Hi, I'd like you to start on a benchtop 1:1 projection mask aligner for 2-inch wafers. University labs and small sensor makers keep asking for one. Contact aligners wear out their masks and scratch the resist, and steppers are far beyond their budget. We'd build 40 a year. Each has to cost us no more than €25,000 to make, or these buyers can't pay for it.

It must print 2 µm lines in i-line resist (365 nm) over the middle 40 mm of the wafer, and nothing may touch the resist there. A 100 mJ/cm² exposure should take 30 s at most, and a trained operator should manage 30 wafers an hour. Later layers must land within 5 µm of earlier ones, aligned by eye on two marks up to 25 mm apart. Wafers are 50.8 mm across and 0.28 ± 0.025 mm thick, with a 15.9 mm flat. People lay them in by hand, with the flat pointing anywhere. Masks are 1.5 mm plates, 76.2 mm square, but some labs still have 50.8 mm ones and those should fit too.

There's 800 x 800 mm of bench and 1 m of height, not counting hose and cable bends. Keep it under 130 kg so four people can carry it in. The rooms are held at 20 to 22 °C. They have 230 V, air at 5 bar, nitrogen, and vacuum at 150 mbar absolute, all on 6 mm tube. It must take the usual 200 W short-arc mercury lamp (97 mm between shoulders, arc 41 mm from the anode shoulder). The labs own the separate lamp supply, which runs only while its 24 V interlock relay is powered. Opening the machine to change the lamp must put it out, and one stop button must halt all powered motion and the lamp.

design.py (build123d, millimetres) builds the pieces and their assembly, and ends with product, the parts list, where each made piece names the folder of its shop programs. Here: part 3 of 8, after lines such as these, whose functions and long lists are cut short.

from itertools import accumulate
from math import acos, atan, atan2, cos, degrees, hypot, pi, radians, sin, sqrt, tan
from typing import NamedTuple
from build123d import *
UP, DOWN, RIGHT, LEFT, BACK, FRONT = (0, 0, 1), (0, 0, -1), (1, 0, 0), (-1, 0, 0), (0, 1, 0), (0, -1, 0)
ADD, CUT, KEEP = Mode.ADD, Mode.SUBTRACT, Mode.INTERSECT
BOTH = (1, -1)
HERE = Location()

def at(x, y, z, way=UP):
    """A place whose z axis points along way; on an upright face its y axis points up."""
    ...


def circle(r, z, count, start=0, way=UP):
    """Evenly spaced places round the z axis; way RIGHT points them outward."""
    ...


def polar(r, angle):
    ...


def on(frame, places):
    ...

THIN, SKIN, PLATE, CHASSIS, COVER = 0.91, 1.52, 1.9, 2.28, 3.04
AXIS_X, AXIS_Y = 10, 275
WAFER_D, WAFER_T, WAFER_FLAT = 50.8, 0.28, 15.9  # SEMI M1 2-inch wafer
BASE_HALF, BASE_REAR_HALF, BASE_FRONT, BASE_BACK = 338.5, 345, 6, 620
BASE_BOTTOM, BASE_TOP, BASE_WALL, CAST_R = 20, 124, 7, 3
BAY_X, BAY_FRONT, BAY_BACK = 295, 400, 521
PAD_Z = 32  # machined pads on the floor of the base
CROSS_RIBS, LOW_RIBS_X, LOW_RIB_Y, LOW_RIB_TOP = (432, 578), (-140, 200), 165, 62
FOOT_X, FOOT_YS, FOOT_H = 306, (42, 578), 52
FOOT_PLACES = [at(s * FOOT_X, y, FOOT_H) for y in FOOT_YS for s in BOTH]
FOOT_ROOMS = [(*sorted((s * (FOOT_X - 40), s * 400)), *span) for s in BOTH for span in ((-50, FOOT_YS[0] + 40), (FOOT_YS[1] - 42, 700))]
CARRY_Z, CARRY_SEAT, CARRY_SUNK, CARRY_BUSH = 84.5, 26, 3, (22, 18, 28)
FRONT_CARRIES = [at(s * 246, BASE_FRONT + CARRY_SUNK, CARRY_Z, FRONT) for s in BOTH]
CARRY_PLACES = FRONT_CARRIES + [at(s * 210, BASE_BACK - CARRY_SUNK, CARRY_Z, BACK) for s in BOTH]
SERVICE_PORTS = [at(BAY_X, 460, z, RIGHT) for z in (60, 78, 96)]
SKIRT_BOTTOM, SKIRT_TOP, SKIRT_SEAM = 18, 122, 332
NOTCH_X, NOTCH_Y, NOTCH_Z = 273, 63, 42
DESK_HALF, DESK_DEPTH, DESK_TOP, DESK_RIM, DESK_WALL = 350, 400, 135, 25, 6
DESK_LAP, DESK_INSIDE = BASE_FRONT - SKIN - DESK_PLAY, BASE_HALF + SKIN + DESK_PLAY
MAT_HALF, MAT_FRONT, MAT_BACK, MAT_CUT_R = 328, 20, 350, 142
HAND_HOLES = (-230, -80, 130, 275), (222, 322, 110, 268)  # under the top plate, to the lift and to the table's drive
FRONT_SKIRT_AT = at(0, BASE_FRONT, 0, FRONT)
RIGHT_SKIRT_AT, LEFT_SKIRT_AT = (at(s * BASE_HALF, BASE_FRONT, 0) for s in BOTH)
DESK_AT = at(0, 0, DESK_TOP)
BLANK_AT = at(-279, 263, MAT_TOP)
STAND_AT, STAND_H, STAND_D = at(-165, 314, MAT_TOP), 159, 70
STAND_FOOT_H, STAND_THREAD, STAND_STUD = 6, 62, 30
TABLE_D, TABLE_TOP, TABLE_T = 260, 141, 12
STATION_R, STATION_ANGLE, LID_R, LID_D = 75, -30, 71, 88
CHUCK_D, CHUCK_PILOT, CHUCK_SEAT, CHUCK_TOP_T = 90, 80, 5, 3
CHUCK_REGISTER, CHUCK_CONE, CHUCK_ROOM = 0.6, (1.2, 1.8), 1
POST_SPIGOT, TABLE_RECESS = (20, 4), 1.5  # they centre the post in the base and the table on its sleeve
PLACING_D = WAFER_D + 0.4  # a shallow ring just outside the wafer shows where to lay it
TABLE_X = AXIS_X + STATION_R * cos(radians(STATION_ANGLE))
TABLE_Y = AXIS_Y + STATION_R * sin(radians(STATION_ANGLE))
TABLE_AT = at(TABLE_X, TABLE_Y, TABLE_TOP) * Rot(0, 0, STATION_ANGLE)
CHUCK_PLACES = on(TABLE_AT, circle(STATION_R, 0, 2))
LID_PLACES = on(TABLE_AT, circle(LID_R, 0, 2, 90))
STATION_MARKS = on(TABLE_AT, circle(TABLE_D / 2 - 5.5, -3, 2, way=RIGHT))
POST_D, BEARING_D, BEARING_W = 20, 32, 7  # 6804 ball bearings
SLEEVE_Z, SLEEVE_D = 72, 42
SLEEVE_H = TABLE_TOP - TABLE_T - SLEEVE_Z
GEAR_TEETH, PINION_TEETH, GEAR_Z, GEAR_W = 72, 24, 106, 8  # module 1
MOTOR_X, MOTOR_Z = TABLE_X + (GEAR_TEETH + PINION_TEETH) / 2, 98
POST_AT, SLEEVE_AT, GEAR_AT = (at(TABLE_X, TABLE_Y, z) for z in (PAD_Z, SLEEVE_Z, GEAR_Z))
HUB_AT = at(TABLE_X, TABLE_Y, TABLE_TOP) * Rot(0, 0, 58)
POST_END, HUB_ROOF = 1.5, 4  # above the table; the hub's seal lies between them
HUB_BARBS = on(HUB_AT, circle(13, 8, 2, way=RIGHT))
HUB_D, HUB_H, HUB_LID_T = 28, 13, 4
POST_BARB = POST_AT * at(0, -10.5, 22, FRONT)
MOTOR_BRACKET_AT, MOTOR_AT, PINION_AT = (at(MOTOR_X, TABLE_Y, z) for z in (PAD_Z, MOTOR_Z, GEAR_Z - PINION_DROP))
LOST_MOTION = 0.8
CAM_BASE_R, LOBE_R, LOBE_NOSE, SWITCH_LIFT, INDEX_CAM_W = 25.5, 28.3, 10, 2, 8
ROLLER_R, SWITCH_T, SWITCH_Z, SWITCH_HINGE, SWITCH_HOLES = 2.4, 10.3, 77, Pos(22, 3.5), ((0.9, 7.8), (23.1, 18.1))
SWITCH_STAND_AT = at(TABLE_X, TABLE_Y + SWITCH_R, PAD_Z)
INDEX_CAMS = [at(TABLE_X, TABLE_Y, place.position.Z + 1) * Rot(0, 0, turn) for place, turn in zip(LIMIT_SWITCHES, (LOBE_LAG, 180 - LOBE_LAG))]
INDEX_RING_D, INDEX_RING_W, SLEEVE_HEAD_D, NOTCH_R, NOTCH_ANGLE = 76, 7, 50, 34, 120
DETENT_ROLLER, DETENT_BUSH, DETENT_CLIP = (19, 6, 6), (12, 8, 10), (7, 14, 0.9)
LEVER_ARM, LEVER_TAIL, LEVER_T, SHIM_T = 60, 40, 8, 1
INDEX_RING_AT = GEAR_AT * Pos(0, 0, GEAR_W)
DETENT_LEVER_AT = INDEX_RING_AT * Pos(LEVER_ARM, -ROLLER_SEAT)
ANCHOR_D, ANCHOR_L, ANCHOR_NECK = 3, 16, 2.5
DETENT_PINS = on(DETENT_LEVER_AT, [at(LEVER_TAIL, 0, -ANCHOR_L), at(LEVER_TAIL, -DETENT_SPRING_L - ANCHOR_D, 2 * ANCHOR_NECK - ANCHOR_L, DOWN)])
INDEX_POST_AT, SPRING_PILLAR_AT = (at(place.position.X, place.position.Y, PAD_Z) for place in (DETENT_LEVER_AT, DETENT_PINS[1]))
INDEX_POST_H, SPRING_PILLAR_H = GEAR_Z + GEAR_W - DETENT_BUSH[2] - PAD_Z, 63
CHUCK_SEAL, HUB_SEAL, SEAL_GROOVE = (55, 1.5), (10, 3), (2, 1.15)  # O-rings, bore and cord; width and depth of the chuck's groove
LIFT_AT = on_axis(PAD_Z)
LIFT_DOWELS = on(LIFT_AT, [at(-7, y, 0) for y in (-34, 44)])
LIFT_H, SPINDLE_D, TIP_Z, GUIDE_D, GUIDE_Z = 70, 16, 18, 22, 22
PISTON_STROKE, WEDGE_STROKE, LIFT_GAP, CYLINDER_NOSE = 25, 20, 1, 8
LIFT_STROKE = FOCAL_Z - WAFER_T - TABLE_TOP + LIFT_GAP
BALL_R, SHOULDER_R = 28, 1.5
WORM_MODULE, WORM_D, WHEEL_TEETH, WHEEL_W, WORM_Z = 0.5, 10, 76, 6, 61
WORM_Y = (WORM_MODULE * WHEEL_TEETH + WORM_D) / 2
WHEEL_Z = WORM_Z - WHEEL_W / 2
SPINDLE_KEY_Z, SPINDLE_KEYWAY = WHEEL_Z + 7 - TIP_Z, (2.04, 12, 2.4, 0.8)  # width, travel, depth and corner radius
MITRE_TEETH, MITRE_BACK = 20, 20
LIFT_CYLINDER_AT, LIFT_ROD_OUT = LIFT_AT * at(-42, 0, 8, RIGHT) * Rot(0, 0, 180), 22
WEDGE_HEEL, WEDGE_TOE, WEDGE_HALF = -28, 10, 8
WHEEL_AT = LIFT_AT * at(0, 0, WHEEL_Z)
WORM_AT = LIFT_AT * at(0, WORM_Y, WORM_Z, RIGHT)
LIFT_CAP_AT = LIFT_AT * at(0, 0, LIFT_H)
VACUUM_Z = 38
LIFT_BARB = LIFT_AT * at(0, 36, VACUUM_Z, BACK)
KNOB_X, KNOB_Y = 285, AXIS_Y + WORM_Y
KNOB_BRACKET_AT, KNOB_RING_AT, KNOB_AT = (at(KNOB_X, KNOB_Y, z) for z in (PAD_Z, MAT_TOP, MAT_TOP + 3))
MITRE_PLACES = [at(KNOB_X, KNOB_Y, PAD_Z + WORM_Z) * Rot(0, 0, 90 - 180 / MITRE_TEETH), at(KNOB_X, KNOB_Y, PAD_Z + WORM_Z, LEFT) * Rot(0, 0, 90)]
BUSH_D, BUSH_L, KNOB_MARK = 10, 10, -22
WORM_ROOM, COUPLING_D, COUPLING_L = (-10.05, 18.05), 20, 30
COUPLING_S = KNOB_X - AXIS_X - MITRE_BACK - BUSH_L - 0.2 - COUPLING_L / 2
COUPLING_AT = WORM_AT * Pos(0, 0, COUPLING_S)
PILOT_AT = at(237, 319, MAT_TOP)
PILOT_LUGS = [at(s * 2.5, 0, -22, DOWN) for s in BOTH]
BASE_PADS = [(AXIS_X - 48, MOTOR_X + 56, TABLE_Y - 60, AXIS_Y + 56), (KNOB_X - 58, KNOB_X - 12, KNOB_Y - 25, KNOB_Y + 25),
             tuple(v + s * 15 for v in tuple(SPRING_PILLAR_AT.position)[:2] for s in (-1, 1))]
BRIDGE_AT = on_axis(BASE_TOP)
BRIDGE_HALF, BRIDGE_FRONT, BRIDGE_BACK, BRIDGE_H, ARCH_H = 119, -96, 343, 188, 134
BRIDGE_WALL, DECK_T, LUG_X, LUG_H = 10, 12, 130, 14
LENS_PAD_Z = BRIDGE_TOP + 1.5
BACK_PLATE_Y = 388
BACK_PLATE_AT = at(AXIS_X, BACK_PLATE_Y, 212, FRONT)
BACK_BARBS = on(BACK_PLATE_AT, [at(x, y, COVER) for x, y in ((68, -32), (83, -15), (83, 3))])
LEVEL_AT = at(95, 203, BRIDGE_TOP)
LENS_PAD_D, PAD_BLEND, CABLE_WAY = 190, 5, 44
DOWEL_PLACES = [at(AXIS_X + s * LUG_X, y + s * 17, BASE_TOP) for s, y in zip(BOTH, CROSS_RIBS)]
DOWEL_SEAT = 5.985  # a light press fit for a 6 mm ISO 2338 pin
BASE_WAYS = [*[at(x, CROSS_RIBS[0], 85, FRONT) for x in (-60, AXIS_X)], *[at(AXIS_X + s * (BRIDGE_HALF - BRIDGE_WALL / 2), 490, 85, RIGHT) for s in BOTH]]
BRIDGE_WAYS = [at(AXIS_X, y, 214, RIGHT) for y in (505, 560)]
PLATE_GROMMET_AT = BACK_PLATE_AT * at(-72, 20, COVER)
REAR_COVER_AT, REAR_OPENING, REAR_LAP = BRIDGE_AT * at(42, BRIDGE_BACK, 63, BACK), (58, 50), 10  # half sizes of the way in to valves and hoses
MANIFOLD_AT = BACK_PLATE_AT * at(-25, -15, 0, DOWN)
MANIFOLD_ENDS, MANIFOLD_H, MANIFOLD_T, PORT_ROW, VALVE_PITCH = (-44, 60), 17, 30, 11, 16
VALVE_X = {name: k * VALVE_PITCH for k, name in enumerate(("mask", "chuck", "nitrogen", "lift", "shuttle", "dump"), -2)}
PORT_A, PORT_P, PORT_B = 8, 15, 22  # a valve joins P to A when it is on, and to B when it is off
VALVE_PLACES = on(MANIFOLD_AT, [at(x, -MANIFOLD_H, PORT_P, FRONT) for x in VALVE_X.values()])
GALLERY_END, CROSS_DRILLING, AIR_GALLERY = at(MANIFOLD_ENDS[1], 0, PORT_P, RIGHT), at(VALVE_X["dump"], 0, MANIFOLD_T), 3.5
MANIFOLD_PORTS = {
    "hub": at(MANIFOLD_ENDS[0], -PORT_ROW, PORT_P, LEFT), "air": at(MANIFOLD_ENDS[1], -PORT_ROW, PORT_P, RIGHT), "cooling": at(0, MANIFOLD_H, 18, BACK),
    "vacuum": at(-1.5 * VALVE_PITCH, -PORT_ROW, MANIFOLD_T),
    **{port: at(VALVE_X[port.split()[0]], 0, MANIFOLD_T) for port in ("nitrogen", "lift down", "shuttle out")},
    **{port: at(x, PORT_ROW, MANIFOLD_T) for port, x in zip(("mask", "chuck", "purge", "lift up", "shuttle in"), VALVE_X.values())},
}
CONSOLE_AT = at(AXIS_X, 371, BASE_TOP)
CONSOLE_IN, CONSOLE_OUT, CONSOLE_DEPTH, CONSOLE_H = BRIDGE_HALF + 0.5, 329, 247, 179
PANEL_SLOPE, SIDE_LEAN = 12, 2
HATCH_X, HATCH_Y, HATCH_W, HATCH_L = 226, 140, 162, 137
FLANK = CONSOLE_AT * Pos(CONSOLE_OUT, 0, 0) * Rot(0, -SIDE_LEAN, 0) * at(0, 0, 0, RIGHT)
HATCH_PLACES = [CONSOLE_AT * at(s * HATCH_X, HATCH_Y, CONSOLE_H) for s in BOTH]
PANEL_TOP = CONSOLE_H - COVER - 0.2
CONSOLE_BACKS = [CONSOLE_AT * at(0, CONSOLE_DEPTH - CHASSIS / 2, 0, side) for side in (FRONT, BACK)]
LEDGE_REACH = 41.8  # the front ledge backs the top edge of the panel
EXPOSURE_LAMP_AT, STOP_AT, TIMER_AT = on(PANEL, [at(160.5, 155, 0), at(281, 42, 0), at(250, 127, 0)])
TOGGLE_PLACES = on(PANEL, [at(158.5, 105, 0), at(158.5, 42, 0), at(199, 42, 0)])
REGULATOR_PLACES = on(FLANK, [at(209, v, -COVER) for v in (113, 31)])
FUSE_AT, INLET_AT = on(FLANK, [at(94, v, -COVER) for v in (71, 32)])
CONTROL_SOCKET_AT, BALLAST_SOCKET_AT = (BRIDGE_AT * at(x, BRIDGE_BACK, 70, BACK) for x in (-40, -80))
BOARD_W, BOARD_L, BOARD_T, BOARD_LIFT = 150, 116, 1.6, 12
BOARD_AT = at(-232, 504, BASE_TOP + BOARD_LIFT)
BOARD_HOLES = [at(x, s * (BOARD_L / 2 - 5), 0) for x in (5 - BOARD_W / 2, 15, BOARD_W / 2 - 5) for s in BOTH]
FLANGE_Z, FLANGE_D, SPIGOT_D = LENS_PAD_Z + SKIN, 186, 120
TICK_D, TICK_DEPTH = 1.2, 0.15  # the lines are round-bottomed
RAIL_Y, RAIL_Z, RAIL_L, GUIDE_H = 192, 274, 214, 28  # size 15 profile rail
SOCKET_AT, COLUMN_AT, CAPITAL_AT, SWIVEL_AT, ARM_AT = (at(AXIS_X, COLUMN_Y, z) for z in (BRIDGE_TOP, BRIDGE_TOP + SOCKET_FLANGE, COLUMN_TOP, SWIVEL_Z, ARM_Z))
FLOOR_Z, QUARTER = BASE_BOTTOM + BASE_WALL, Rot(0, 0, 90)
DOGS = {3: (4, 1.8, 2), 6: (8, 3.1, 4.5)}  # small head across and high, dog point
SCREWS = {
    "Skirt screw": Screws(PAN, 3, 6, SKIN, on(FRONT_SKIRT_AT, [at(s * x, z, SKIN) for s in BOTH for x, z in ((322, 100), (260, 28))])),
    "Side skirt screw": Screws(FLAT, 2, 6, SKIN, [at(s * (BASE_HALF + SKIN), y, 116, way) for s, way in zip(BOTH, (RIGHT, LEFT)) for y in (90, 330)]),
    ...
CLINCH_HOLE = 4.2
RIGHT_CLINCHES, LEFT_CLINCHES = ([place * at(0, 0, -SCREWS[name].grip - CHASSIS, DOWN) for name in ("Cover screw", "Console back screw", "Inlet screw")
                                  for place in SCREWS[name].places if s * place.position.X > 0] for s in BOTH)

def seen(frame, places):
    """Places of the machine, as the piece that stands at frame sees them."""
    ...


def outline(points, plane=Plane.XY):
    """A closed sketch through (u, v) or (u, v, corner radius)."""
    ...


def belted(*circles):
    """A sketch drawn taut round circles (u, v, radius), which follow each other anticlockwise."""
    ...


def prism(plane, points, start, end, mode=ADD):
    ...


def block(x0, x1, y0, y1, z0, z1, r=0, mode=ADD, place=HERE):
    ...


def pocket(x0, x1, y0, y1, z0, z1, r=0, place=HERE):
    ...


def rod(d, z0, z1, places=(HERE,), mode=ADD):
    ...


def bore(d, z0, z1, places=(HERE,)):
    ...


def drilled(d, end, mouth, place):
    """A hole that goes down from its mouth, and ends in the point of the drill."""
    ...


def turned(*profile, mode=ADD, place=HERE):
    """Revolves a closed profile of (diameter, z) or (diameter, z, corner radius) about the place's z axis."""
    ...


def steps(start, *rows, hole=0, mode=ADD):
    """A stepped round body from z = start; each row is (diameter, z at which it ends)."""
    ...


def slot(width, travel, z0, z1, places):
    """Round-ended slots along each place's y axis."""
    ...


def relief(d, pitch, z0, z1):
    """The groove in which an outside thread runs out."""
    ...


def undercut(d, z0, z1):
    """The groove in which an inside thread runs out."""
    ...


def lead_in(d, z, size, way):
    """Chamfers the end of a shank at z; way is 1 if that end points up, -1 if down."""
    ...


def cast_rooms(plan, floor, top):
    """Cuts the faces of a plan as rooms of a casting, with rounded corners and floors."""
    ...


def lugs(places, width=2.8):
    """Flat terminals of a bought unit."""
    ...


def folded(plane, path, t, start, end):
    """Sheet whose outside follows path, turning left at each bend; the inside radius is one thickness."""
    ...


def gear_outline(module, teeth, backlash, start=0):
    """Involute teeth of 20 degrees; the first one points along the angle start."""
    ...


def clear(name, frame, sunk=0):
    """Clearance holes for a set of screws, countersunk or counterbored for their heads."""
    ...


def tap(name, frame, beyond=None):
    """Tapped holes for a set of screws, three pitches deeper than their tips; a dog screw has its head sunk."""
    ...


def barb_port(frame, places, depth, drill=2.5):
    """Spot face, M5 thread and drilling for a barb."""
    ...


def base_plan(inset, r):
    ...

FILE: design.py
def base_casting(stock=0):
    """The ribbed tray, with stock on its rim, its pads, the seats of its feet and the walls behind the skirts."""
    floor, top = BASE_BOTTOM + BASE_WALL, BASE_TOP + stock

    def patch(x0, x1, y0, y1, r=0):
        return outline([(x, y, r) if r else (x, y) for x, y in ((x0, y0), (x1, y0), (x1, y1), (x0, y1))])

    # Ribs, bosses and pads
    rib = BASE_WALL / 2
    with BuildSketch() as upper:
        add(outline(base_plan(BASE_WALL, 4)))
        for y in CROSS_RIBS:
            add(patch(-400, 400, y - rib, y + rib), mode=CUT)
        for s in BOTH:
            x = AXIS_X + s * (BRIDGE_HALF - BRIDGE_WALL / 2)
            add(patch(x - 4, x + 4, 374, BASE_BACK, 3), mode=CUT)
        for d, places in ((28, SCREWS["Bridge screw"].places), (18, DOWEL_PLACES), (14, SCREWS["Chassis screw"].places + SCREWS["Earth screw"].places)):
            with Locations(*[(place.position.X, place.position.Y) for place in places]):
                Circle(d / 2, mode=CUT)
    with BuildSketch() as lower:
        add(upper.sketch)
        for x in LOW_RIBS_X:
            add(patch(x - rib, x + rib, 0, CROSS_RIBS[0]), mode=CUT)
        add(patch(-400, 400, LOW_RIB_Y - rib, LOW_RIB_Y + rib), mode=CUT)
        for x0, x1, y0, y1 in FOOT_ROOMS:
            add(patch(x0 - BASE_WALL, x1 + BASE_WALL, y0 - BASE_WALL, y1 + BASE_WALL, 13), mode=CUT)
    with BuildPart() as casting:
        prism(Plane.XY, base_plan(0, 4), BASE_BOTTOM, top)
        if stock:
            block(-BASE_HALF - stock, BASE_HALF + stock, BASE_FRONT + 4, BAY_FRONT - 4, BASE_BOTTOM, top)
            block(4 - BASE_HALF, BASE_HALF - 4, BASE_FRONT - stock, BASE_FRONT + 4, BASE_BOTTOM, top)
        cast_rooms(upper.sketch, LOW_RIB_TOP, top)
        cast_rooms(lower.sketch, floor, LOW_RIB_TOP + CAST_R)
        for span in FOOT_ROOMS:
            pocket(*span, 0, FOOT_H - stock, 6)
        rod(26, 0, 18, FOOT_PLACES)
        rod(34, -CARRY_BUSH[2], 0, CARRY_PLACES)
        for span in BASE_PADS:
            block(*span, floor, PAD_Z + stock, 8)
        bore(40, -9, 9, BASE_WAYS)
    return casting.part


def make_base():
    with BuildPart() as piece:
        add(base_casting())
        bore(10, 0, 18, FOOT_PLACES)
        bore(CARRY_BUSH[0], -CARRY_BUSH[2], 0, CARRY_PLACES)
        bore(CARRY_SEAT, 0, CARRY_SUNK + 1, CARRY_PLACES)
        bore(10, -BASE_WALL - CAST_R, 0, SERVICE_PORTS)
        bore(DOWEL_SEAT, -12, 0, DOWEL_PLACES + LIFT_DOWELS)
        bore(POST_SPIGOT[0], -POST_SPIGOT[1] - 1, 0, [POST_AT])
        tap("Skirt screw", HERE, beyond=2.6)
        tap("Side skirt screw", HERE, beyond=2.6)
        for name in ("Desk screw", "Lift screw", "Post screw", "Motor bracket screw", "Switch stand screw", "Knob bracket screw",
                     "Bridge screw", "Chassis screw", "Earth screw"):
            tap(name, HERE, beyond=4.5)
        bore(10, BASE_BOTTOM - PAD_Z, 0, [INDEX_POST_AT, SPRING_PILLAR_AT])
    return piece.part


def make_foot_bell():
    """Steel bell of a levelling isolator, with its M10 stud."""
    with BuildPart() as piece:
        turned((0, 14), (10, 14), (10, 0), (58, 0, 6), (74, -26, 10), (74, -35), (68, -35), (68, -28), (0, -28))
    return piece.part


def make_foot_pad():
    with BuildPart() as piece:
        turned((0, -28), (56, -28), (49, -FOOT_H, 2), (0, -FOOT_H))
    return piece.part


def make_carrying_bush():
    """Takes the end of a carrying bar."""
    outside, inside, length = CARRY_BUSH
    with BuildPart() as piece:
        steps(-length, (outside + 0.05, 0), hole=inside)
        lead_in(outside + 0.05, -length, 0.8, -1)
    return piece.part


def make_front_skirt():
    half = [(NOTCH_X, SKIRT_BOTTOM, 3), (NOTCH_X, NOTCH_Z, 2), (SKIRT_SEAM - 0.3, NOTCH_Z), (SKIRT_SEAM - 0.3, SKIRT_TOP)]
    with BuildPart() as piece:
        prism(Plane.XY, half + [(-x, *rest) for x, *rest in reversed(half)], 0, SKIN)
        bore(29, 0, 10, seen(FRONT_SKIRT_AT, FRONT_CARRIES))
        clear("Skirt screw", FRONT_SKIRT_AT)
    return piece.part


def make_right_skirt():
    with BuildPart() as piece:
        folded(Plane.XY, [(SKIRT_SEAM - BASE_HALF, -SKIN), (SKIN, -SKIN), (SKIN, BAY_FRONT - BASE_FRONT)], SKIN, SKIRT_BOTTOM, SKIRT_TOP)
        prism(Plane.YZ, [(-10, 0), (NOTCH_Y - BASE_FRONT, 0), (NOTCH_Y - BASE_FRONT, NOTCH_Z, 2), (-10, NOTCH_Z)], -20, 5, CUT)
        clear("Desk screw", RIGHT_SKIRT_AT)
        clear("Side skirt screw", RIGHT_SKIRT_AT)  # under the rim of the desk
    return piece.part


def make_left_skirt():
    return mirror(make_right_skirt(), Plane.YZ)


def desk_casting(stock=0):
    """A shallow lid whose rim laps the skirts, with stock on its seat and in the opening for the table."""
    seat, skirt = BASE_TOP - DESK_TOP - stock, DESK_INSIDE - stock
    console_front = CONSOLE_AT.position.Y
    with BuildPart() as casting:
        block(-DESK_HALF, DESK_HALF, 0, DESK_DEPTH, -DESK_RIM, 0, 7)
        fillet(casting.edges().group_by(Axis.Z)[-1], 4)
        pocket(-skirt, skirt, DESK_LAP + stock, DESK_DEPTH + 10, -DESK_RIM, seat, 3)
        cast_rooms(outline([(s * (BASE_HALF - 8), y) for s, y in ((-1, BASE_FRONT + 8), (1, BASE_FRONT + 8), (1, DESK_DEPTH + 20), (-1, DESK_DEPTH + 20))]), -DESK_WALL, seat)
        rod(44, -PLATE - 12, -PLATE - 1, seen(DESK_AT, STAND_AT))
        # Room for the consoles and the legs of the bridge
        for s in BOTH:
            pocket(AXIS_X + s * (BRIDGE_HALF - BRIDGE_WALL - 1), AXIS_X + s * (CONSOLE_OUT + 1), console_front - 1, DESK_DEPTH + 10, -DESK_RIM, 0, 2)
        pocket(AXIS_X - BRIDGE_HALF, AXIS_X + BRIDGE_HALF, BACK_PLATE_Y - COVER - 0.5, DESK_DEPTH + 10, -DESK_RIM, 0)
        bore(TABLE_D + 2 - 2 * stock, -30, 0, seen(DESK_AT, TABLE_AT))
        for span in HAND_HOLES:
            pocket(*span, -DESK_RIM, 0, 15)
    return casting.part


def make_desk():
    with BuildPart() as piece:
        add(desk_casting())
        bore(12, -10, 0, seen(DESK_AT, KNOB_RING_AT))
        bore(10, -10, 0, seen(DESK_AT, PILOT_AT))
        bore(STAND_STUD, -20, 0, seen(DESK_AT, STAND_AT))
        clear("Desk screw", DESK_AT)
        for name in ("Top plate screw", "Blanking screw", "Knob ring screw"):
            tap(name, DESK_AT, beyond=2)
    return piece.part


def make_top_plate():
    left, right = TABLE_X - MAT_CUT_R, TABLE_X + MAT_CUT_R
    with BuildPart() as piece:
        prism(Plane.XY, [(-MAT_HALF, MAT_FRONT, 10), (MAT_HALF, MAT_FRONT, 10), (MAT_HALF, MAT_BACK, 10), (right, MAT_BACK, 10), (right, TABLE_Y),
                         (left, TABLE_Y), (left, MAT_BACK, 10), (-MAT_HALF, MAT_BACK, 10)], 0, PLATE)
        bore(2 * MAT_CUT_R, -10, 0, seen(DESK_AT, TABLE_AT))
        bore(12, -PLATE, 0, seen(DESK_AT, KNOB_RING_AT))
        bore(15.5, -PLATE, 0, seen(DESK_AT, PILOT_AT))
        bore(31, -PLATE, 0, seen(DESK_AT, STAND_AT))
        for name in ("Top plate screw", "Blanking screw", "Knob ring screw"):
            clear(name, DESK_AT)
    return piece.part


def make_blanking_plate():
    with BuildPart() as piece:
        block(-43, 43, -67, 67, 0, PLATE, 1.5)
        pocket(-7, 27, -12, 24, 0, PLATE, 12)
        clear("Blanking screw", BLANK_AT)
    return piece.part


def make_stand_foot():
    with BuildPart() as piece:
        steps(-13, (STAND_STUD, 0), (STAND_D, STAND_FOOT_H), (STAND_THREAD, STAND_FOOT_H + 7))
        lead_in(STAND_STUD, -13, 1, -1)
        lead_in(STAND_THREAD, STAND_FOOT_H + 7, 0.7, 1)
        relief(STAND_STUD, 1.5, -2.5, 0)
        relief(STAND_THREAD, 1, STAND_FOOT_H, STAND_FOOT_H + 2)
    return piece.part


def make_wafer_stand():
    with BuildPart() as piece:
        steps(STAND_FOOT_H, (STAND_D, STAND_H), hole=57.2)
        for end, s in ((STAND_FOOT_H, 1), (STAND_H, -1)):
            bore(STAND_THREAD, end, end + 10 * s)
            undercut(STAND_THREAD, end + 8 * s, end + 10 * s)
    return piece.part


def make_stand_top():
    with BuildPart() as piece:
        turned((0, -7), (STAND_THREAD, -7), (STAND_THREAD, 0), (90, 0), (90, 4.5), (89, 5), (0, 5))
        lead_in(STAND_THREAD, -7, 0.7, -1)
        relief(STAND_THREAD, 1, -2, 0)
        bore(4, -7, 5, circle(8, 0, 2, 120) + circle(36, 0, 4, 30))
    return piece.part


def make_plate(width, height):
    """Name and rating plates."""
    with BuildPart() as piece:
        block(-width / 2, width / 2, -height / 2, height / 2, 0, THIN, 1)
    return piece.part


def make_pilot_lamp():
    with BuildPart() as piece:
        turned((0, -22), (10, -22), (10, -PLATE), (15, -PLATE), (15, 0), (14, 1.5), (10, 1.5), (8, 3), (0, 3))
        lugs(PILOT_LUGS)
    return piece.part


# ---------------------------------------------------------------- turntable

def make_table_post():
    """The inner rings of the bearings slide onto it, and the hub cap clamps them."""
    top, neck = TABLE_TOP - PAD_Z + POST_END, TABLE_TOP - PAD_Z - TABLE_T - 0.5
    with BuildPart() as piece:
        steps(-POST_SPIGOT[1], (POST_SPIGOT[0] - 0.03, 0), (56, 8), (23.5, SLEEVE_Z - PAD_Z), (POST_D - 0.01, neck), (16, top))
        lead_in(POST_SPIGOT[0] - 0.03, -POST_SPIGOT[1], 0.5, -1)
        lead_in(POST_D - 0.01, neck, 0.5, 1)
        lead_in(16, top, 0.7, 1)
        relief(16, 1, neck, neck + 2)
        bore(10, 16, top)
        barb_port(POST_AT, POST_BARB, 10)
        clear("Post screw", POST_AT)
    return piece.part


def make_table_sleeve():
    seat, top = BEARING_D - 0.01, SLEEVE_H + TABLE_RECESS
    with BuildPart() as piece:
        steps(0, (SLEEVE_D - 0.03, GEAR_Z + GEAR_W - SLEEVE_Z), (SLEEVE_HEAD_D - 0.05, top))
        steps(0, (seat, BEARING_W), (28, SLEEVE_H - BEARING_W), (seat, top), mode=CUT)
        dogs = SCREWS["Gear dog"]
        slot(DOGS[3][2] + 0.04, LOST_MOTION, -dogs.length - 0.4, 0, [place * Pos(LOST_MOTION / 2, 0) * QUARTER for place in seen(SLEEVE_AT, dogs.places)])
        tap("Table screw", SLEEVE_AT)
    return piece.part


def make_bearing_spacer():
    with BuildPart() as piece:
        steps(BEARING_W, (23.5, SLEEVE_H - BEARING_W), hole=POST_D + 0.2)
    return piece.part


def make_index_cam():
    ramp = degrees(acos((CAM_BASE_R - LOBE_NOSE) / (LOBE_R - LOBE_NOSE)))
    with BuildPart() as piece:
        rod(2 * CAM_BASE_R, 0, INDEX_CAM_W)
        prism(Plane.XY, [(0, 0), polar(CAM_BASE_R, 90 - ramp), (0, CAM_BASE_R / cos(radians(ramp)), LOBE_NOSE), polar(CAM_BASE_R, 90 + ramp)], 0, INDEX_CAM_W)
        bore(SLEEVE_D, 0, INDEX_CAM_W)
        tap("Cam set screw", INDEX_CAMS[0])
    return piece.part


def make_switch_stand():
    top = SWITCH_Z - PAD_Z
    with BuildPart() as piece:
        prism(Plane.XZ, [(-17, 0), (41, 0), (41, 8), (26, 8, 4.2), (26, top), (-2, top), (-2, 8, 4.2), (-17, 8)], -22, -4)
        clear("Switch stand screw", SWITCH_STAND_AT)
        tap("Limit switch screw", SWITCH_STAND_AT)
    return piece.part


def make_index_ring():
    reach = INDEX_RING_D / 2 - NOTCH_R + 1
    flare = reach * tan(radians(NOTCH_ANGLE / 2))
    with BuildPart() as piece:
        rod(INDEX_RING_D, 0, INDEX_RING_W)
        for s in BOTH:
            prism(Plane.XY, [(0, s * NOTCH_R, 7), (s * flare, s * (NOTCH_R + reach)), (-s * flare, s * (NOTCH_R + reach))], 0, INDEX_RING_W, CUT)
        bore(SLEEVE_HEAD_D, 0, INDEX_RING_W)
        tap("Index ring screw", INDEX_RING_AT)
    return piece.part


def pillar(height):
    """Stands on an M10 stud, with two flats for the spanner."""
    steps(-11, (10, 0), (18, height))
    lead_in(10, -11, 1, -1)
    relief(10, 1.5, -2.5, 0)
    for s in BOTH:
        pocket(s * 7.5, s * 10, -10, 10, height - 10, height)


def make_index_post():
    (_, pivot, length), (groove, _, clip) = DETENT_BUSH, DETENT_CLIP
    neck = INDEX_POST_H + length + 0.1
    with BuildPart() as piece:
        pillar(INDEX_POST_H)
        steps(INDEX_POST_H, (pivot - 0.03, neck), (groove, neck + clip + 0.05), (pivot - 0.03, neck + 3))
        lead_in(pivot - 0.03, neck + 3, 0.5, 1)
    return piece.part


def make_spring_pillar():
    with BuildPart() as piece:
        pillar(SPRING_PILLAR_H)
        bore(ANCHOR_D - 0.02, 0, ANCHOR_L + 1, seen(SPRING_PILLAR_AT, DETENT_PINS[1]))
    return piece.part


def make_detent_lever():
    boss = 0, 0, 10
    with BuildPart() as piece:
        extrude(belted((-LEVER_ARM, 0, 6), boss, (LEVER_TAIL, 0, 5), boss), LEVER_T, dir=DOWN)
        bore(DETENT_BUSH[0] - 0.02, -LEVER_T, 0)
        bore(ANCHOR_D - 0.02, -LEVER_T, 0, [at(LEVER_TAIL, 0, 0)])
        tap("Roller screw", DETENT_LEVER_AT)
    return piece.part


def make_table_gear():
    with BuildPart() as piece:
        extrude(gear_outline(1, GEAR_TEETH, 0.05), GEAR_W, dir=UP)
        rod(52, -8, 0)
        bore(SLEEVE_D, -8, GEAR_W)
        tap("Gear dog", GEAR_AT)
    return piece.part


def make_table_pinion():
    with BuildPart() as piece:
        extrude(gear_outline(1, PINION_TEETH, 0.05, 180 / PINION_TEETH), GEAR_W, dir=UP)
        rod(16, GEAR_W, GEAR_W + 8)
        bore(6, 0, GEAR_W + 8)
        tap("Pinion set screw", PINION_AT)
    return piece.part


def make_motor_bracket():
    top = MOTOR_Z - PAD_Z
    with BuildPart() as piece:
        prism(Plane.XZ, [(23, 0), (50, 0), (50, 8), (31, 8, 5), (31, top + 5), (-17, top + 5), (-17, top), (23, top, 4.2)], -20, 20)
        bore(12.1, top, top + 5)
        clear("Motor screw", MOTOR_BRACKET_AT)
        clear("Motor bracket screw", MOTOR_BRACKET_AT)
    return piece.part


def make_motor_case():
    """37 mm gear motor."""
    with BuildPart() as piece:
        steps(-57, (34, -27), (37, 0), (12, 5))
        bore(6.05, -10, 5)
        tap("Motor screw", MOTOR_AT)
    return piece.part


def make_motor_shaft():
    with BuildPart() as piece:
        rod(6, -10, 23)
        pocket(2.5, 4, -3, 3, 9, 23)
    return piece.part

def make_table():
    with BuildPart() as piece:
        turned((24.5, -TABLE_T), (TABLE_D, -TABLE_T), (TABLE_D, 0, 1.5), (24.5, 0))
        bore(SLEEVE_HEAD_D, -TABLE_T, TABLE_RECESS - TABLE_T)
        bore(CHUCK_D + 2 * CHUCK_ROOM, -CHUCK_SEAT, 0, seen(TABLE_AT, CHUCK_PLACES))
        bore(CHUCK_PILOT + 0.1, -TABLE_T, 0, seen(TABLE_AT, CHUCK_PLACES))
        bore(LID_D + 0.6, -PLATE, 0, seen(TABLE_AT, LID_PLACES))
        bore(70, -TABLE_T, 0, seen(TABLE_AT, LID_PLACES))
        clear("Table screw", TABLE_AT, sunk=5)
        tap("Lid screw", TABLE_AT)
        bore(1.98, -1, 6, seen(TABLE_AT, STATION_MARKS))
    return piece.part


def make_station_lid():
    with BuildPart() as piece:
        rod(LID_D, -PLATE, 0)
        clear("Lid screw", LID_PLACES[0])
    return piece.part


def make_chuck():
    neck, register = CHUCK_PILOT - 2 * CHUCK_CONE[0], -CHUCK_SEAT - CHUCK_REGISTER
    with BuildPart() as piece:
        turned((0, -TABLE_T), (neck, -TABLE_T), (neck, register - CHUCK_CONE[1]), (CHUCK_PILOT, register), (CHUCK_PILOT, -CHUCK_SEAT), (CHUCK_D, -CHUCK_SEAT),
               (CHUCK_D, -CHUCK_TOP_T), (0, -CHUCK_TOP_T))
        bore(52, -CHUCK_TOP_T - 1, -CHUCK_TOP_T)  # vacuum plenum
        rod(30, -CHUCK_TOP_T - 1, -CHUCK_TOP_T)
        pocket(-20, 20, -3.5, 3.5, -CHUCK_TOP_T - 1, -CHUCK_TOP_T)
        steps(-CHUCK_TOP_T - SEAL_GROOVE[1], (CHUCK_SEAL[0] + 2 * SEAL_GROOVE[0], 0), hole=CHUCK_SEAL[0], mode=CUT)
        bore(3, -TABLE_T, 0)
        tap("Chuck screw", CHUCK_PLACES[0], beyond=5)
    return piece.part


def make_chuck_top():
    """Lapped flat for a 2-inch wafer to SEMI M1. It fills its station flush with the table, so that the wafer slides off by its edge, over the rim of the table."""
    with BuildPart() as piece:
        turned((0, -CHUCK_TOP_T), (CHUCK_D, -CHUCK_TOP_T), (CHUCK_D, -0.6), (CHUCK_D - 1.2, 0), (0, 0))
        steps(-TICK_DEPTH, (PLACING_D + 2 * TICK_D, 0), hole=PLACING_D, mode=CUT)
        bore(1.5, -CHUCK_TOP_T, 0, circle(20, 0, 3, -70))  # vacuum holes
        clear("Chuck screw", CHUCK_PLACES[0])
    return piece.part


def make_wafer():
    with BuildPart() as piece:
        rod(WAFER_D, 0, WAFER_T)
        pocket(sqrt(WAFER_D ** 2 - WAFER_FLAT ** 2) / 2, WAFER_D, -WAFER_FLAT, WAFER_FLAT, 0, WAFER_T)
    return piece.part


def make_hub_cap():
    """Clamps the bearings on the fixed post, and has a vacuum port for each spare station; a jumper closes the two."""
    with BuildPart() as piece:
        steps(-TABLE_T, (23.5, 0.5), (HUB_D, HUB_H))
        steps(-TABLE_T, (16.5, 2 - TABLE_T), (16, HUB_ROOF), (4, 10), mode=CUT)
        undercut(16, 2, HUB_ROOF)
        barb_port(HUB_AT, HUB_BARBS, 12)
        tap("Hub lid screw", HUB_AT)
    return piece.part


def make_hub_lid():
    top = HUB_H + HUB_LID_T
    with BuildPart() as piece:
        rod(HUB_D, HUB_H, top)
        lead_in(HUB_D, top, 1, 1)
        clear("Hub lid screw", HUB_AT, sunk=2.5)
    return piece.part


# ---------------------------------------------------------------- chuck lift and wafer rotation

def make_lift_housing():
    with BuildPart() as piece:
        block(-42, 30, -41, 51, 0, 8, 4)
        block(-42, 30, -26, 36, 8, GUIDE_Z, 4)
        block(-30, 30, -26, 36, GUIDE_Z, LIFT_H, 4)
        pocket(-33, 40, -WEDGE_HALF - 0.05, WEDGE_HALF + 0.05, 0, 17, 3.5)
        steps(0, (SPINDLE_D + 1, GUIDE_Z), (GUIDE_D, WHEEL_Z), (42, LIFT_H), mode=CUT)
        pocket(*WORM_ROOM, WORM_Y - 9, WORM_Y + 9, WORM_Z - 7, LIFT_H, 3.3)
        bore(BUSH_D - 0.02, -31, 31, seen(LIFT_AT, WORM_AT))
        bore(CYLINDER_NOSE, 0, 10, seen(LIFT_AT, LIFT_CYLINDER_AT))
        pocket(-35, -15, -3.5, 3.5, LIFT_H - 6, LIFT_H)  # way in for the wheel's key
        barb_port(LIFT_AT, LIFT_BARB, 27, 4)
        bore(6.02, 0, 8, seen(LIFT_AT, LIFT_DOWELS))
        clear("Lift screw", LIFT_AT)
        tap("Lift cap screw", LIFT_AT)
    return piece.part


def make_lift_guide():
    with BuildPart() as piece:
        steps(0, (GUIDE_D + 0.03, WHEEL_Z - GUIDE_Z - 0.5), hole=SPINDLE_D)
        lead_in(GUIDE_D + 0.03, 0, 0.8, -1)
        # Vacuum gallery round the spindle
        bore(SPINDLE_D + 2, VACUUM_Z - GUIDE_Z - 4, VACUUM_Z - GUIDE_Z + 4)
        bore(3, 0, GUIDE_D, [at(0, 0, VACUUM_Z - GUIDE_Z, BACK)])
    return piece.part


def make_lift_cap():
    with BuildPart() as piece:
        block(-30, 30, -26, 36, 0, 3, 4)
        bore(SPINDLE_D + 1, 0, 3)
        clear("Lift cap screw", LIFT_CAP_AT)
    return piece.part


def make_wedge():
    slope = LIFT_STROKE / WEDGE_STROKE
    middle = TIP_Z - SPINDLE_D / 2 * hypot(1, slope)
    with BuildPart() as piece:
        prism(Plane.XZ, [(WEDGE_HEEL, 0), (WEDGE_TOE, 0), *[(x, middle - x * slope) for x in (WEDGE_TOE, WEDGE_HEEL)]], -WEDGE_HALF, WEDGE_HALF)
        drilled(4, -LIFT_ROD_OUT - 3, 0, *seen(LIFT_AT, LIFT_CYLINDER_AT * at(0, 0, 0, DOWN)))
    return piece.part


def make_lift_spindle():
    """Ball-ended stem with a keyway, and the socket of the half ball; the origin is the centre of the ball end."""
    centre = TABLE_TOP - PAD_Z - TIP_Z
    stem, port, (width, travel, depth, corner) = SPINDLE_D - 0.03, VACUUM_Z - TIP_Z - 2, SPINDLE_KEYWAY
    with BuildPart() as piece:
        turned((0, -SPINDLE_D / 2), (stem, -SPINDLE_D / 2, 7.9), (stem, centre - 33, SHOULDER_R), (46, centre - 33), (46, centre - 18), (0, centre - 18))
        with Locations((0, 0, centre)):
            Sphere(BALL_R, mode=CUT)
        slot(width, travel, -depth, 1, [at(-SPINDLE_D / 2, 0, SPINDLE_KEY_Z, LEFT)])
        fillet(piece.faces().filter_by(Plane.YZ)[0].edges(), corner)
        turned((0, port - 8.8), (6, port - 7), (6, centre - BALL_R - 1), (24, centre - BALL_R - 1, 1), (24, centre), (0, centre), mode=CUT)
        bore(2.5, 0, SPINDLE_D, [at(0, 0, port, BACK)])
    return piece.part


def make_half_ball():
    with BuildPart() as piece:
        Sphere(BALL_R)
        split(bisect_by=Plane.XY.offset(-TABLE_T - LIFT_GAP), keep=Keep.BOTTOM)
        steps(-BALL_R, (3, -TABLE_T - LIFT_GAP - 0.5), (36, 0), mode=CUT)
    return piece.part


def make_worm_wheel():
    twist = degrees(WHEEL_W * (WORM_MODULE / WORM_D) / (WORM_MODULE * WHEEL_TEETH / 2))
    teeth = gear_outline(WORM_MODULE, WHEEL_TEETH, 0.06, 90 - twist / 2)
    with BuildPart() as piece:
        add(Solid.extrude_linear_with_rotation(teeth, (0, 0, 0), (0, 0, WHEEL_W), twist))
        rod(26, WHEEL_W, LIFT_H - WHEEL_Z - 0.1)
        bore(SPINDLE_D, 0, LIFT_H)
        tap("Wheel key", WHEEL_AT)
    return piece.part


def worm_blank():
    with BuildPart() as blank:
        steps(-10, (8.4, -4), (WORM_D + 2 * WORM_MODULE, 4), (8.4, 10), (11, 18), hole=6)
    return blank.part


def make_worm():
    """One right-handed start."""
    lead, turns = pi * WORM_MODULE, 8
    root, tip = WORM_D / 2 - 1.25 * WORM_MODULE, WORM_D / 2 + WORM_MODULE
    start = -lead * (turns + 1) / 2

    def half_gap(r):
        return lead / 4 + 0.03 + (r - WORM_D / 2) * tan(radians(20))

    with BuildPart(mode=Mode.PRIVATE) as groove:
        section = outline([(r, s * half_gap(r)) for r, s in ((root, -1), (tip + 0.2, -1), (tip + 0.2, 1), (root, 1))], Plane.XZ)
        sweep(section, Edge.make_helix(lead, lead, WORM_D / 2), is_frenet=True)
    with BuildPart() as piece:
        add(worm_blank())
        for k in range(turns):
            add(Pos(0, 0, start + k * lead) * groove.part, mode=CUT)
        tap("Worm set screw", WORM_AT)
    return piece.part


def flatted_shaft(start, end, *flats):
    """A 6 mm shaft with a flat, from and to, for each set screw."""
    rod(5.97, start, end)
    for span in flats:
        pocket(-3, 3, 2.5, 4, *span)


def make_worm_shaft():
    end = COUPLING_S - 0.5
    with BuildPart() as piece:
        flatted_shaft(-22, end, (10, 18), (end - 13, end))
    return piece.part


def make_mitre_shaft():
    end = KNOB_X - COUPLING_AT.position.X - 8
    with BuildPart() as piece:
        flatted_shaft(0.5, end, (0.5, 13.5), (end - 12, end))
    return piece.part


def make_slip_coupling():
    with BuildPart() as piece:
        steps(-COUPLING_L / 2, (17, -5), (COUPLING_D, 5), (17, COUPLING_L / 2), hole=6)
        tap("Coupling set screw", COUPLING_AT)
    return piece.part


def make_mitre_gear():
    """Module 1; the origin is the apex of its pitch cone."""
    r, face = MITRE_TEETH / 2, 0.72
    tooth = [(r + rise / sqrt(2), s * half, r - rise / sqrt(2)) for rise, half, s in ((-1.6, 0.8, -1), (0, 0.72, -1), (0.9, 0.3, -1), (0.9, 0.3, 1), (0, 0.72, 1), (-1.6, 0.8, 1))]
    root_r, root_z = r - 1.25 / sqrt(2), r + 1.25 / sqrt(2)
    with BuildPart() as piece:
        turned((6, face * root_z), (2 * face * root_r, face * root_z), (2 * root_r, root_z), (16, 12.5), (16, MITRE_BACK), (6, MITRE_BACK))
        with PolarLocations(0, MITRE_TEETH):
            add(Solid.make_loft([Wire.make_polygon([Vector(point) * k for point in tooth]) for k in (face + 0.01, 0.99)]))
        bore(3, -6, 1, [at(7.5, 0, 16, RIGHT)])
    return piece.part


def make_knob_bracket():
    inner = MITRE_BACK + 0.1
    outer = inner + BUSH_L
    with BuildPart() as piece:
        prism(Plane.XZ, [(-50, 0), (-inner, 0), (-inner, WORM_Z + inner, 6.5), (12, WORM_Z + inner), (12, WORM_Z + outer),
                         (-outer, WORM_Z + outer), (-outer, 8, 6.5), (-50, 8)], -18, 18)
        bore(BUSH_D - 0.02, 15, 35, seen(KNOB_BRACKET_AT, MITRE_PLACES))
        bore(4, 0, outer, seen(KNOB_BRACKET_AT, SCREWS["Mitre set screw"].places[1]))  # way in for the set screw and its key
        clear("Knob bracket screw", KNOB_BRACKET_AT)
    return piece.part


def make_knob_shaft():
    with BuildPart() as piece:
        steps(8, (5.97, MITRE_BACK + BUSH_L + 0.1), (9.5, KNOB_AT.position.Z - PAD_Z - WORM_Z), (5.97, 64))
        pocket(2.5, 4, -3, 3, 8, 19)
        pocket(2.5, 4, -3, 3, 53, 64)
    return piece.part


def make_knob_ring():
    with BuildPart() as piece:
        turned((12, 0), (62, 0), (62, 2.5, 2), (12, 2.5))
        clear("Knob ring screw", KNOB_RING_AT)
    return piece.part


def make_rotation_knob():
    d, height = 49, 24
    with BuildPart() as piece:
        turned((6, 0), (d, 0), (d, height, 1.2), (0, height), (0, 19), (6, 19))
        bore(15, height - 0.6, height)
        bore(16.5, 3, height, circle(d / 2 + 6.8, 0, 4, 15))
        slot(1.5, 17.5, -0.4, 1, [Rot(0, 0, KNOB_MARK) * at(0, -d / 2, 11.5, FRONT)])
        tap("Knob set screw", KNOB_AT)
    return piece.part


# ---------------------------------------------------------------- bridge

def bridge_casting(stock=0):
    """A hollow arch with a cross web, with stock on its feet, the lens pad and bore and the rail seat."""
    inside, deck = BRIDGE_HALF - BRIDGE_WALL, BRIDGE_H - DECK_T
    web, pad = BACK_PLATE_Y - AXIS_Y, LENS_PAD_Z - BASE_TOP + stock
    arch = [(BRIDGE_FRONT, ARCH_H), (46, ARCH_H, 30), (78, 78, 60), (79, 52, 6), (96, 42, 6), (99, 0)]

    def room(front, back):
        return outline([(-inside, front), (inside, front), (inside, back), (-inside, back)])

    with BuildPart() as blend:
        with BuildSketch(Plane.XZ):
            with BuildLine():
                rim, toe = (LENS_PAD_D / 2, LENS_PAD_Z - BASE_TOP), (LENS_PAD_D / 2 + PAD_BLEND, BRIDGE_H)
                Polyline(toe, (toe[0], BRIDGE_H - 1), (rim[0], BRIDGE_H - 1), rim)
                RadiusArc(toe, rim, 2 * PAD_BLEND)
            make_face()
        revolve(axis=Axis.Z)
        split(bisect_by=Plane.XZ.offset(-BRIDGE_FRONT - 3), keep=Keep.BOTTOM)
    with BuildPart() as casting:
        prism(Plane.YZ, [*arch, (BRIDGE_BACK, 0), (BRIDGE_BACK, BRIDGE_H), (BRIDGE_FRONT, BRIDGE_H)], -BRIDGE_HALF, BRIDGE_HALF)
        fillet(casting.edges().group_by(Axis.Z)[-1] + casting.edges().filter_by(Axis.Z).group_by(Axis.Y)[0], 2.5)
        if stock:
            extrude(casting.faces().sort_by(Axis.Z)[0], stock)
        pocket(-inside, inside, BRIDGE_FRONT - 10, web, -stock, RAIL_Z - BASE_TOP - stock, CAST_R + 2)
        # Rooms under the deck, window in the web and lugs
        cast_rooms(room(RAIL_Y + 8 - AXIS_Y, web), deck, -stock)
        cast_rooms(room(web + 8, BRIDGE_BACK - 8), deck, -stock)
        pocket(-92, 92, 28, 122, -10, 1, 10, at(0, web, 0, FRONT))
        for s in BOTH:
            for y, inward in zip(CROSS_RIBS, BOTH):
                block(s * (inside + 1), s * (LUG_X + 11), y - AXIS_Y - 14 * inward, y - AXIS_Y + 26 * inward, -stock, LUG_H, 6)
        bore(36, -BRIDGE_HALF, BRIDGE_HALF, seen(BRIDGE_AT, BRIDGE_WAYS))
        pocket(*[s * half for half in REAR_OPENING for s in (-1, 1)], -9, 0, 10, *seen(BRIDGE_AT, REAR_COVER_AT))
        rod(LENS_PAD_D, BRIDGE_H - 2, pad)
        add(blend.part)
        bore(SPIGOT_D - 2 * stock, deck - CAST_R, pad)
        bore(CABLE_WAY, -DECK_T - CAST_R, 0, seen(BRIDGE_AT, SOCKET_AT))
    return casting.part


def make_bridge():
    with BuildPart() as piece:
        add(bridge_casting())
        bore(15.1, -7, 0, seen(BRIDGE_AT, LEVEL_AT))
        bore(16, -10, 0, seen(BRIDGE_AT, [CONTROL_SOCKET_AT, BALLAST_SOCKET_AT]))
        bore(6.02, 0, LUG_H, seen(BRIDGE_AT, DOWEL_PLACES))
        clear("Bridge screw", BRIDGE_AT)
        clear("Flange screw", BRIDGE_AT)
        tap("Shuttle mount screw", BRIDGE_AT)
        for name in ("Back plate screw", "Rear cover screw", "Stay screw", "Rail screw", "Socket screw"):
            tap(name, BRIDGE_AT, beyond=4)
    return piece.part


def make_back_plate():
    half = BRIDGE_HALF - BRIDGE_WALL - CAST_R - 2
    with BuildPart() as piece:
        block(-half, half, -84, 58, 0, COVER, 2)
        bore(5, -COVER, 0, seen(BACK_PLATE_AT, BACK_BARBS))
        bore(9, -COVER, 0, seen(BACK_PLATE_AT, PLATE_GROMMET_AT))
        clear("Back plate screw", BACK_PLATE_AT)
        clear("Manifold screw", BACK_PLATE_AT)
    return piece.part


def make_rear_cover():
    with BuildPart() as piece:
        block(*[s * (half + lap) for half, lap in zip(REAR_OPENING, (REAR_LAP / 2, REAR_LAP)) for s in (-1, 1)], 0, SKIN, 4)
        clear("Rear cover screw", REAR_COVER_AT)
    return piece.part


def make_valve_manifold():
    """Vacuum comes along a gallery from the left, and air through the dump valve into one from the right; the nitrogen valve between them is fed from behind."""
    def drop(valve, z, row):
        bore(3.2 if z == PORT_A else 2.5, -MANIFOLD_H - row, 0, [at(VALVE_X[valve], -MANIFOLD_H, z, FRONT)])

    def behind(z):
        return MANIFOLD_T - z + 1.5

    left, right = MANIFOLD_ENDS
    depths = {"hub": 2 - VALVE_PITCH - left, "air": right - VALVE_X["dump"] + 2, "cooling": MANIFOLD_H - PORT_ROW, "vacuum": MANIFOLD_T - PORT_P,
              "nitrogen": behind(PORT_P), "lift down": behind(PORT_B), "shuttle out": behind(PORT_B)}
    with BuildPart() as piece:
        block(left, right, -MANIFOLD_H, MANIFOLD_H, 0, MANIFOLD_T, 1)
        for valve in VALVE_X:
            drop(valve, PORT_A, 0 if valve == "dump" else PORT_ROW)
            drop(valve, PORT_P, 0 if valve in ("nitrogen", "lift", "shuttle") else -PORT_ROW)
        for valve in ("lift", "shuttle"):
            drop(valve, PORT_B, 0)
        for name, place in MANIFOLD_PORTS.items():
            barb_port(HERE, place, depths.get(name, behind(PORT_A)), 4 if name in ("hub", "air") else 3)
        barb_port(HERE, GALLERY_END, 7)
        barb_port(HERE, CROSS_DRILLING, behind(PORT_A), 3)
        drilled(AIR_GALLERY, VALVE_X["lift"] - 2 - right, 0, GALLERY_END)
        tap("Manifold screw", MANIFOLD_AT)
        tap("Valve screw", MANIFOLD_AT)
    return piece.part


def make_solenoid_valve():
    """Direct-acting 10 mm valve for a sub-base, with its face seal; it vents through its own silencer."""
    with BuildPart() as piece:
        block(-5, 5, -14, 14, 0, 12, 0.5)
        block(-5, 5, -8.5, 8.5, 12, 27, 1)
        bore(1.5, 0, 4, [at(0, z - PORT_P, 0) for z in (PORT_A, PORT_P, PORT_B)])
        clear("Valve screw", VALVE_PLACES[0])
    return piece.part


def make_spirit_level():
    with BuildPart() as piece:
        turned((0, -7), (15, -7), (15, 0), (19, 0), (18, 2), (13, 2), (12, 1), (7, 1), (6, 1.8), (0, 1.8))
    return piece.part


# ---------------------------------------------------------------- consoles

def flank_x(z, inset=0):
    """The leaning outer side of a console."""
    return CONSOLE_OUT - z * tan(radians(SIDE_LEAN)) - inset / cos(radians(SIDE_LEAN))


def panel_y(z):
    return z * tan(radians(PANEL_SLOPE))


def console_section(bottom):
    return [(CONSOLE_IN, bottom), (flank_x(bottom, COVER + 0.2), bottom), (flank_x(PANEL_TOP, COVER + 0.2), PANEL_TOP, COVER), (CONSOLE_IN, PANEL_TOP)]


def chassis_blank():
    """Floor with the sloping panel, the side wall and a lip for the back folded up."""
    root, lip = CONSOLE_OUT - 14, CONSOLE_DEPTH - CHASSIS
    nose, front, back = 16, 44, CONSOLE_DEPTH - 10
    with BuildPart(mode=Mode.PRIVATE) as side_wall:
        folded(Plane.XZ, [(root, 0), (flank_x(0, COVER), 0), (flank_x(160, COVER), 160)], CHASSIS, -back, -nose)
        prism(Plane.YZ, [(nose, -1), (front, -1), (front, 8), (nose + 1, 8), (nose + panel_y(150), 164), (nose, 164)], root - 1, CONSOLE_OUT, CUT)
    with BuildPart() as piece:
        folded(Plane.YZ, [(panel_y(PANEL_TOP), PANEL_TOP), (0, 0), (lip, 0), (lip, 24)], CHASSIS, CONSOLE_IN, CONSOLE_OUT)
        prism(Plane.XZ, console_section(-1), -CONSOLE_DEPTH - 1, 1, KEEP)
        pocket(root, CONSOLE_OUT, nose - 2.5, back + 2.5, 0, CHASSIS)
        add(side_wall.part)
        pocket(CONSOLE_IN - 10, LUG_X + 30, 35, CONSOLE_DEPTH - 15, 0, CHASSIS, 5)
        clear("Chassis screw", CONSOLE_AT)
    return piece.part


def make_console_back():
    with BuildPart() as piece:
        prism(Plane.XY, console_section(1), -CHASSIS / 2, CHASSIS / 2)
        clear("Console back screw", CONSOLE_BACKS[0])
        clear("Stay back screw", CONSOLE_BACKS[0])
        slot(4, 30, -CHASSIS, CHASSIS, [at(x, y, 0) for x in range(160, 251, 15) for y in (52, 140)])  # vents
    return piece.part


def make_right_chassis():
    with BuildPart() as piece:
        add(chassis_blank())
        for d, places in ((59, TIMER_AT), (16.2, [EXPOSURE_LAMP_AT, STOP_AT, FUSE_AT, *REGULATOR_PLACES]), (12.2, TOGGLE_PLACES)):
            bore(d, -CHASSIS - 1, 1, seen(CONSOLE_AT, places))
        pocket(-14, 14, -10, 10, -CHASSIS - 1, 1, 2, *seen(CONSOLE_AT, INLET_AT))
        clear("Timer screw", CONSOLE_AT)
        bore(CLINCH_HOLE, -CHASSIS - 1, 1, seen(CONSOLE_AT, RIGHT_CLINCHES))
        clear("Supply screw", CONSOLE_AT)
        clear("Earth stud", CONSOLE_AT)
    return piece.part


def make_left_chassis():
    with BuildPart() as piece:
        add(chassis_blank().mirror(Plane.YZ))
        bore(CLINCH_HOLE, -BOARD_LIFT, 0, seen(CONSOLE_AT, on(BOARD_AT, BOARD_HOLES)))
        bore(CLINCH_HOLE, -CHASSIS - 1, 1, seen(CONSOLE_AT, LEFT_CLINCHES))
    return piece.part


def cover_blank():
    """Top and outer side in one bend, with the opening for the hatch."""
    hatch = at(HATCH_X, HATCH_Y, CONSOLE_H)
    w, l, bend = HATCH_W / 2, HATCH_L / 2, CONSOLE_H - 2 * COVER
    with BuildPart() as piece:
        folded(Plane.XZ, [(flank_x(1), 1), (flank_x(CONSOLE_H), CONSOLE_H), (CONSOLE_IN, CONSOLE_H)], COVER, -CONSOLE_DEPTH, 1)
        prism(Plane.YZ, [(-5, 0), (-0.5, 0), (panel_y(bend) - 0.5, bend), (panel_y(bend) - 0.5, 200), (-5, 200)], 0, CONSOLE_OUT + 1, CUT)
        pocket(-w - 0.4, w + 0.4, -l - 0.4, l + 0.4, -COVER, 0, 3.4, hatch)
        clear("Cover screw", CONSOLE_AT)
        clear("Stay top screw", CONSOLE_AT)
    return piece.part


def make_right_cover():
    flank, = seen(CONSOLE_AT, FLANK)
    with BuildPart() as piece:
        add(cover_blank())
        pocket(66, 140, -10, 91, -COVER - 1, 1, 2, flank)
        pocket(168, 222, -10, 143, -COVER - 1, 1, 2, flank)
    return piece.part


def make_left_cover():
    return mirror(cover_blank(), Plane.YZ)


def make_hatch():
    with BuildPart() as piece:
        block(-HATCH_W / 2, HATCH_W / 2, -HATCH_L / 2, HATCH_L / 2, -COVER, 0, 3)
        bore(6, -COVER, 0, [at(40, HATCH_L / 2, 0)])  # nail notch
        clear("Hatch screw", HATCH_PLACES[0])
    return piece.part


def make_hatch_ledge():
    """Spot welded under the cover, before and behind the hatch."""
    with BuildPart() as piece:
        block(-65, 65, -8, LEDGE_REACH, -COVER, 0, 2)
        bore(3, -COVER, 0)
    return piece.part
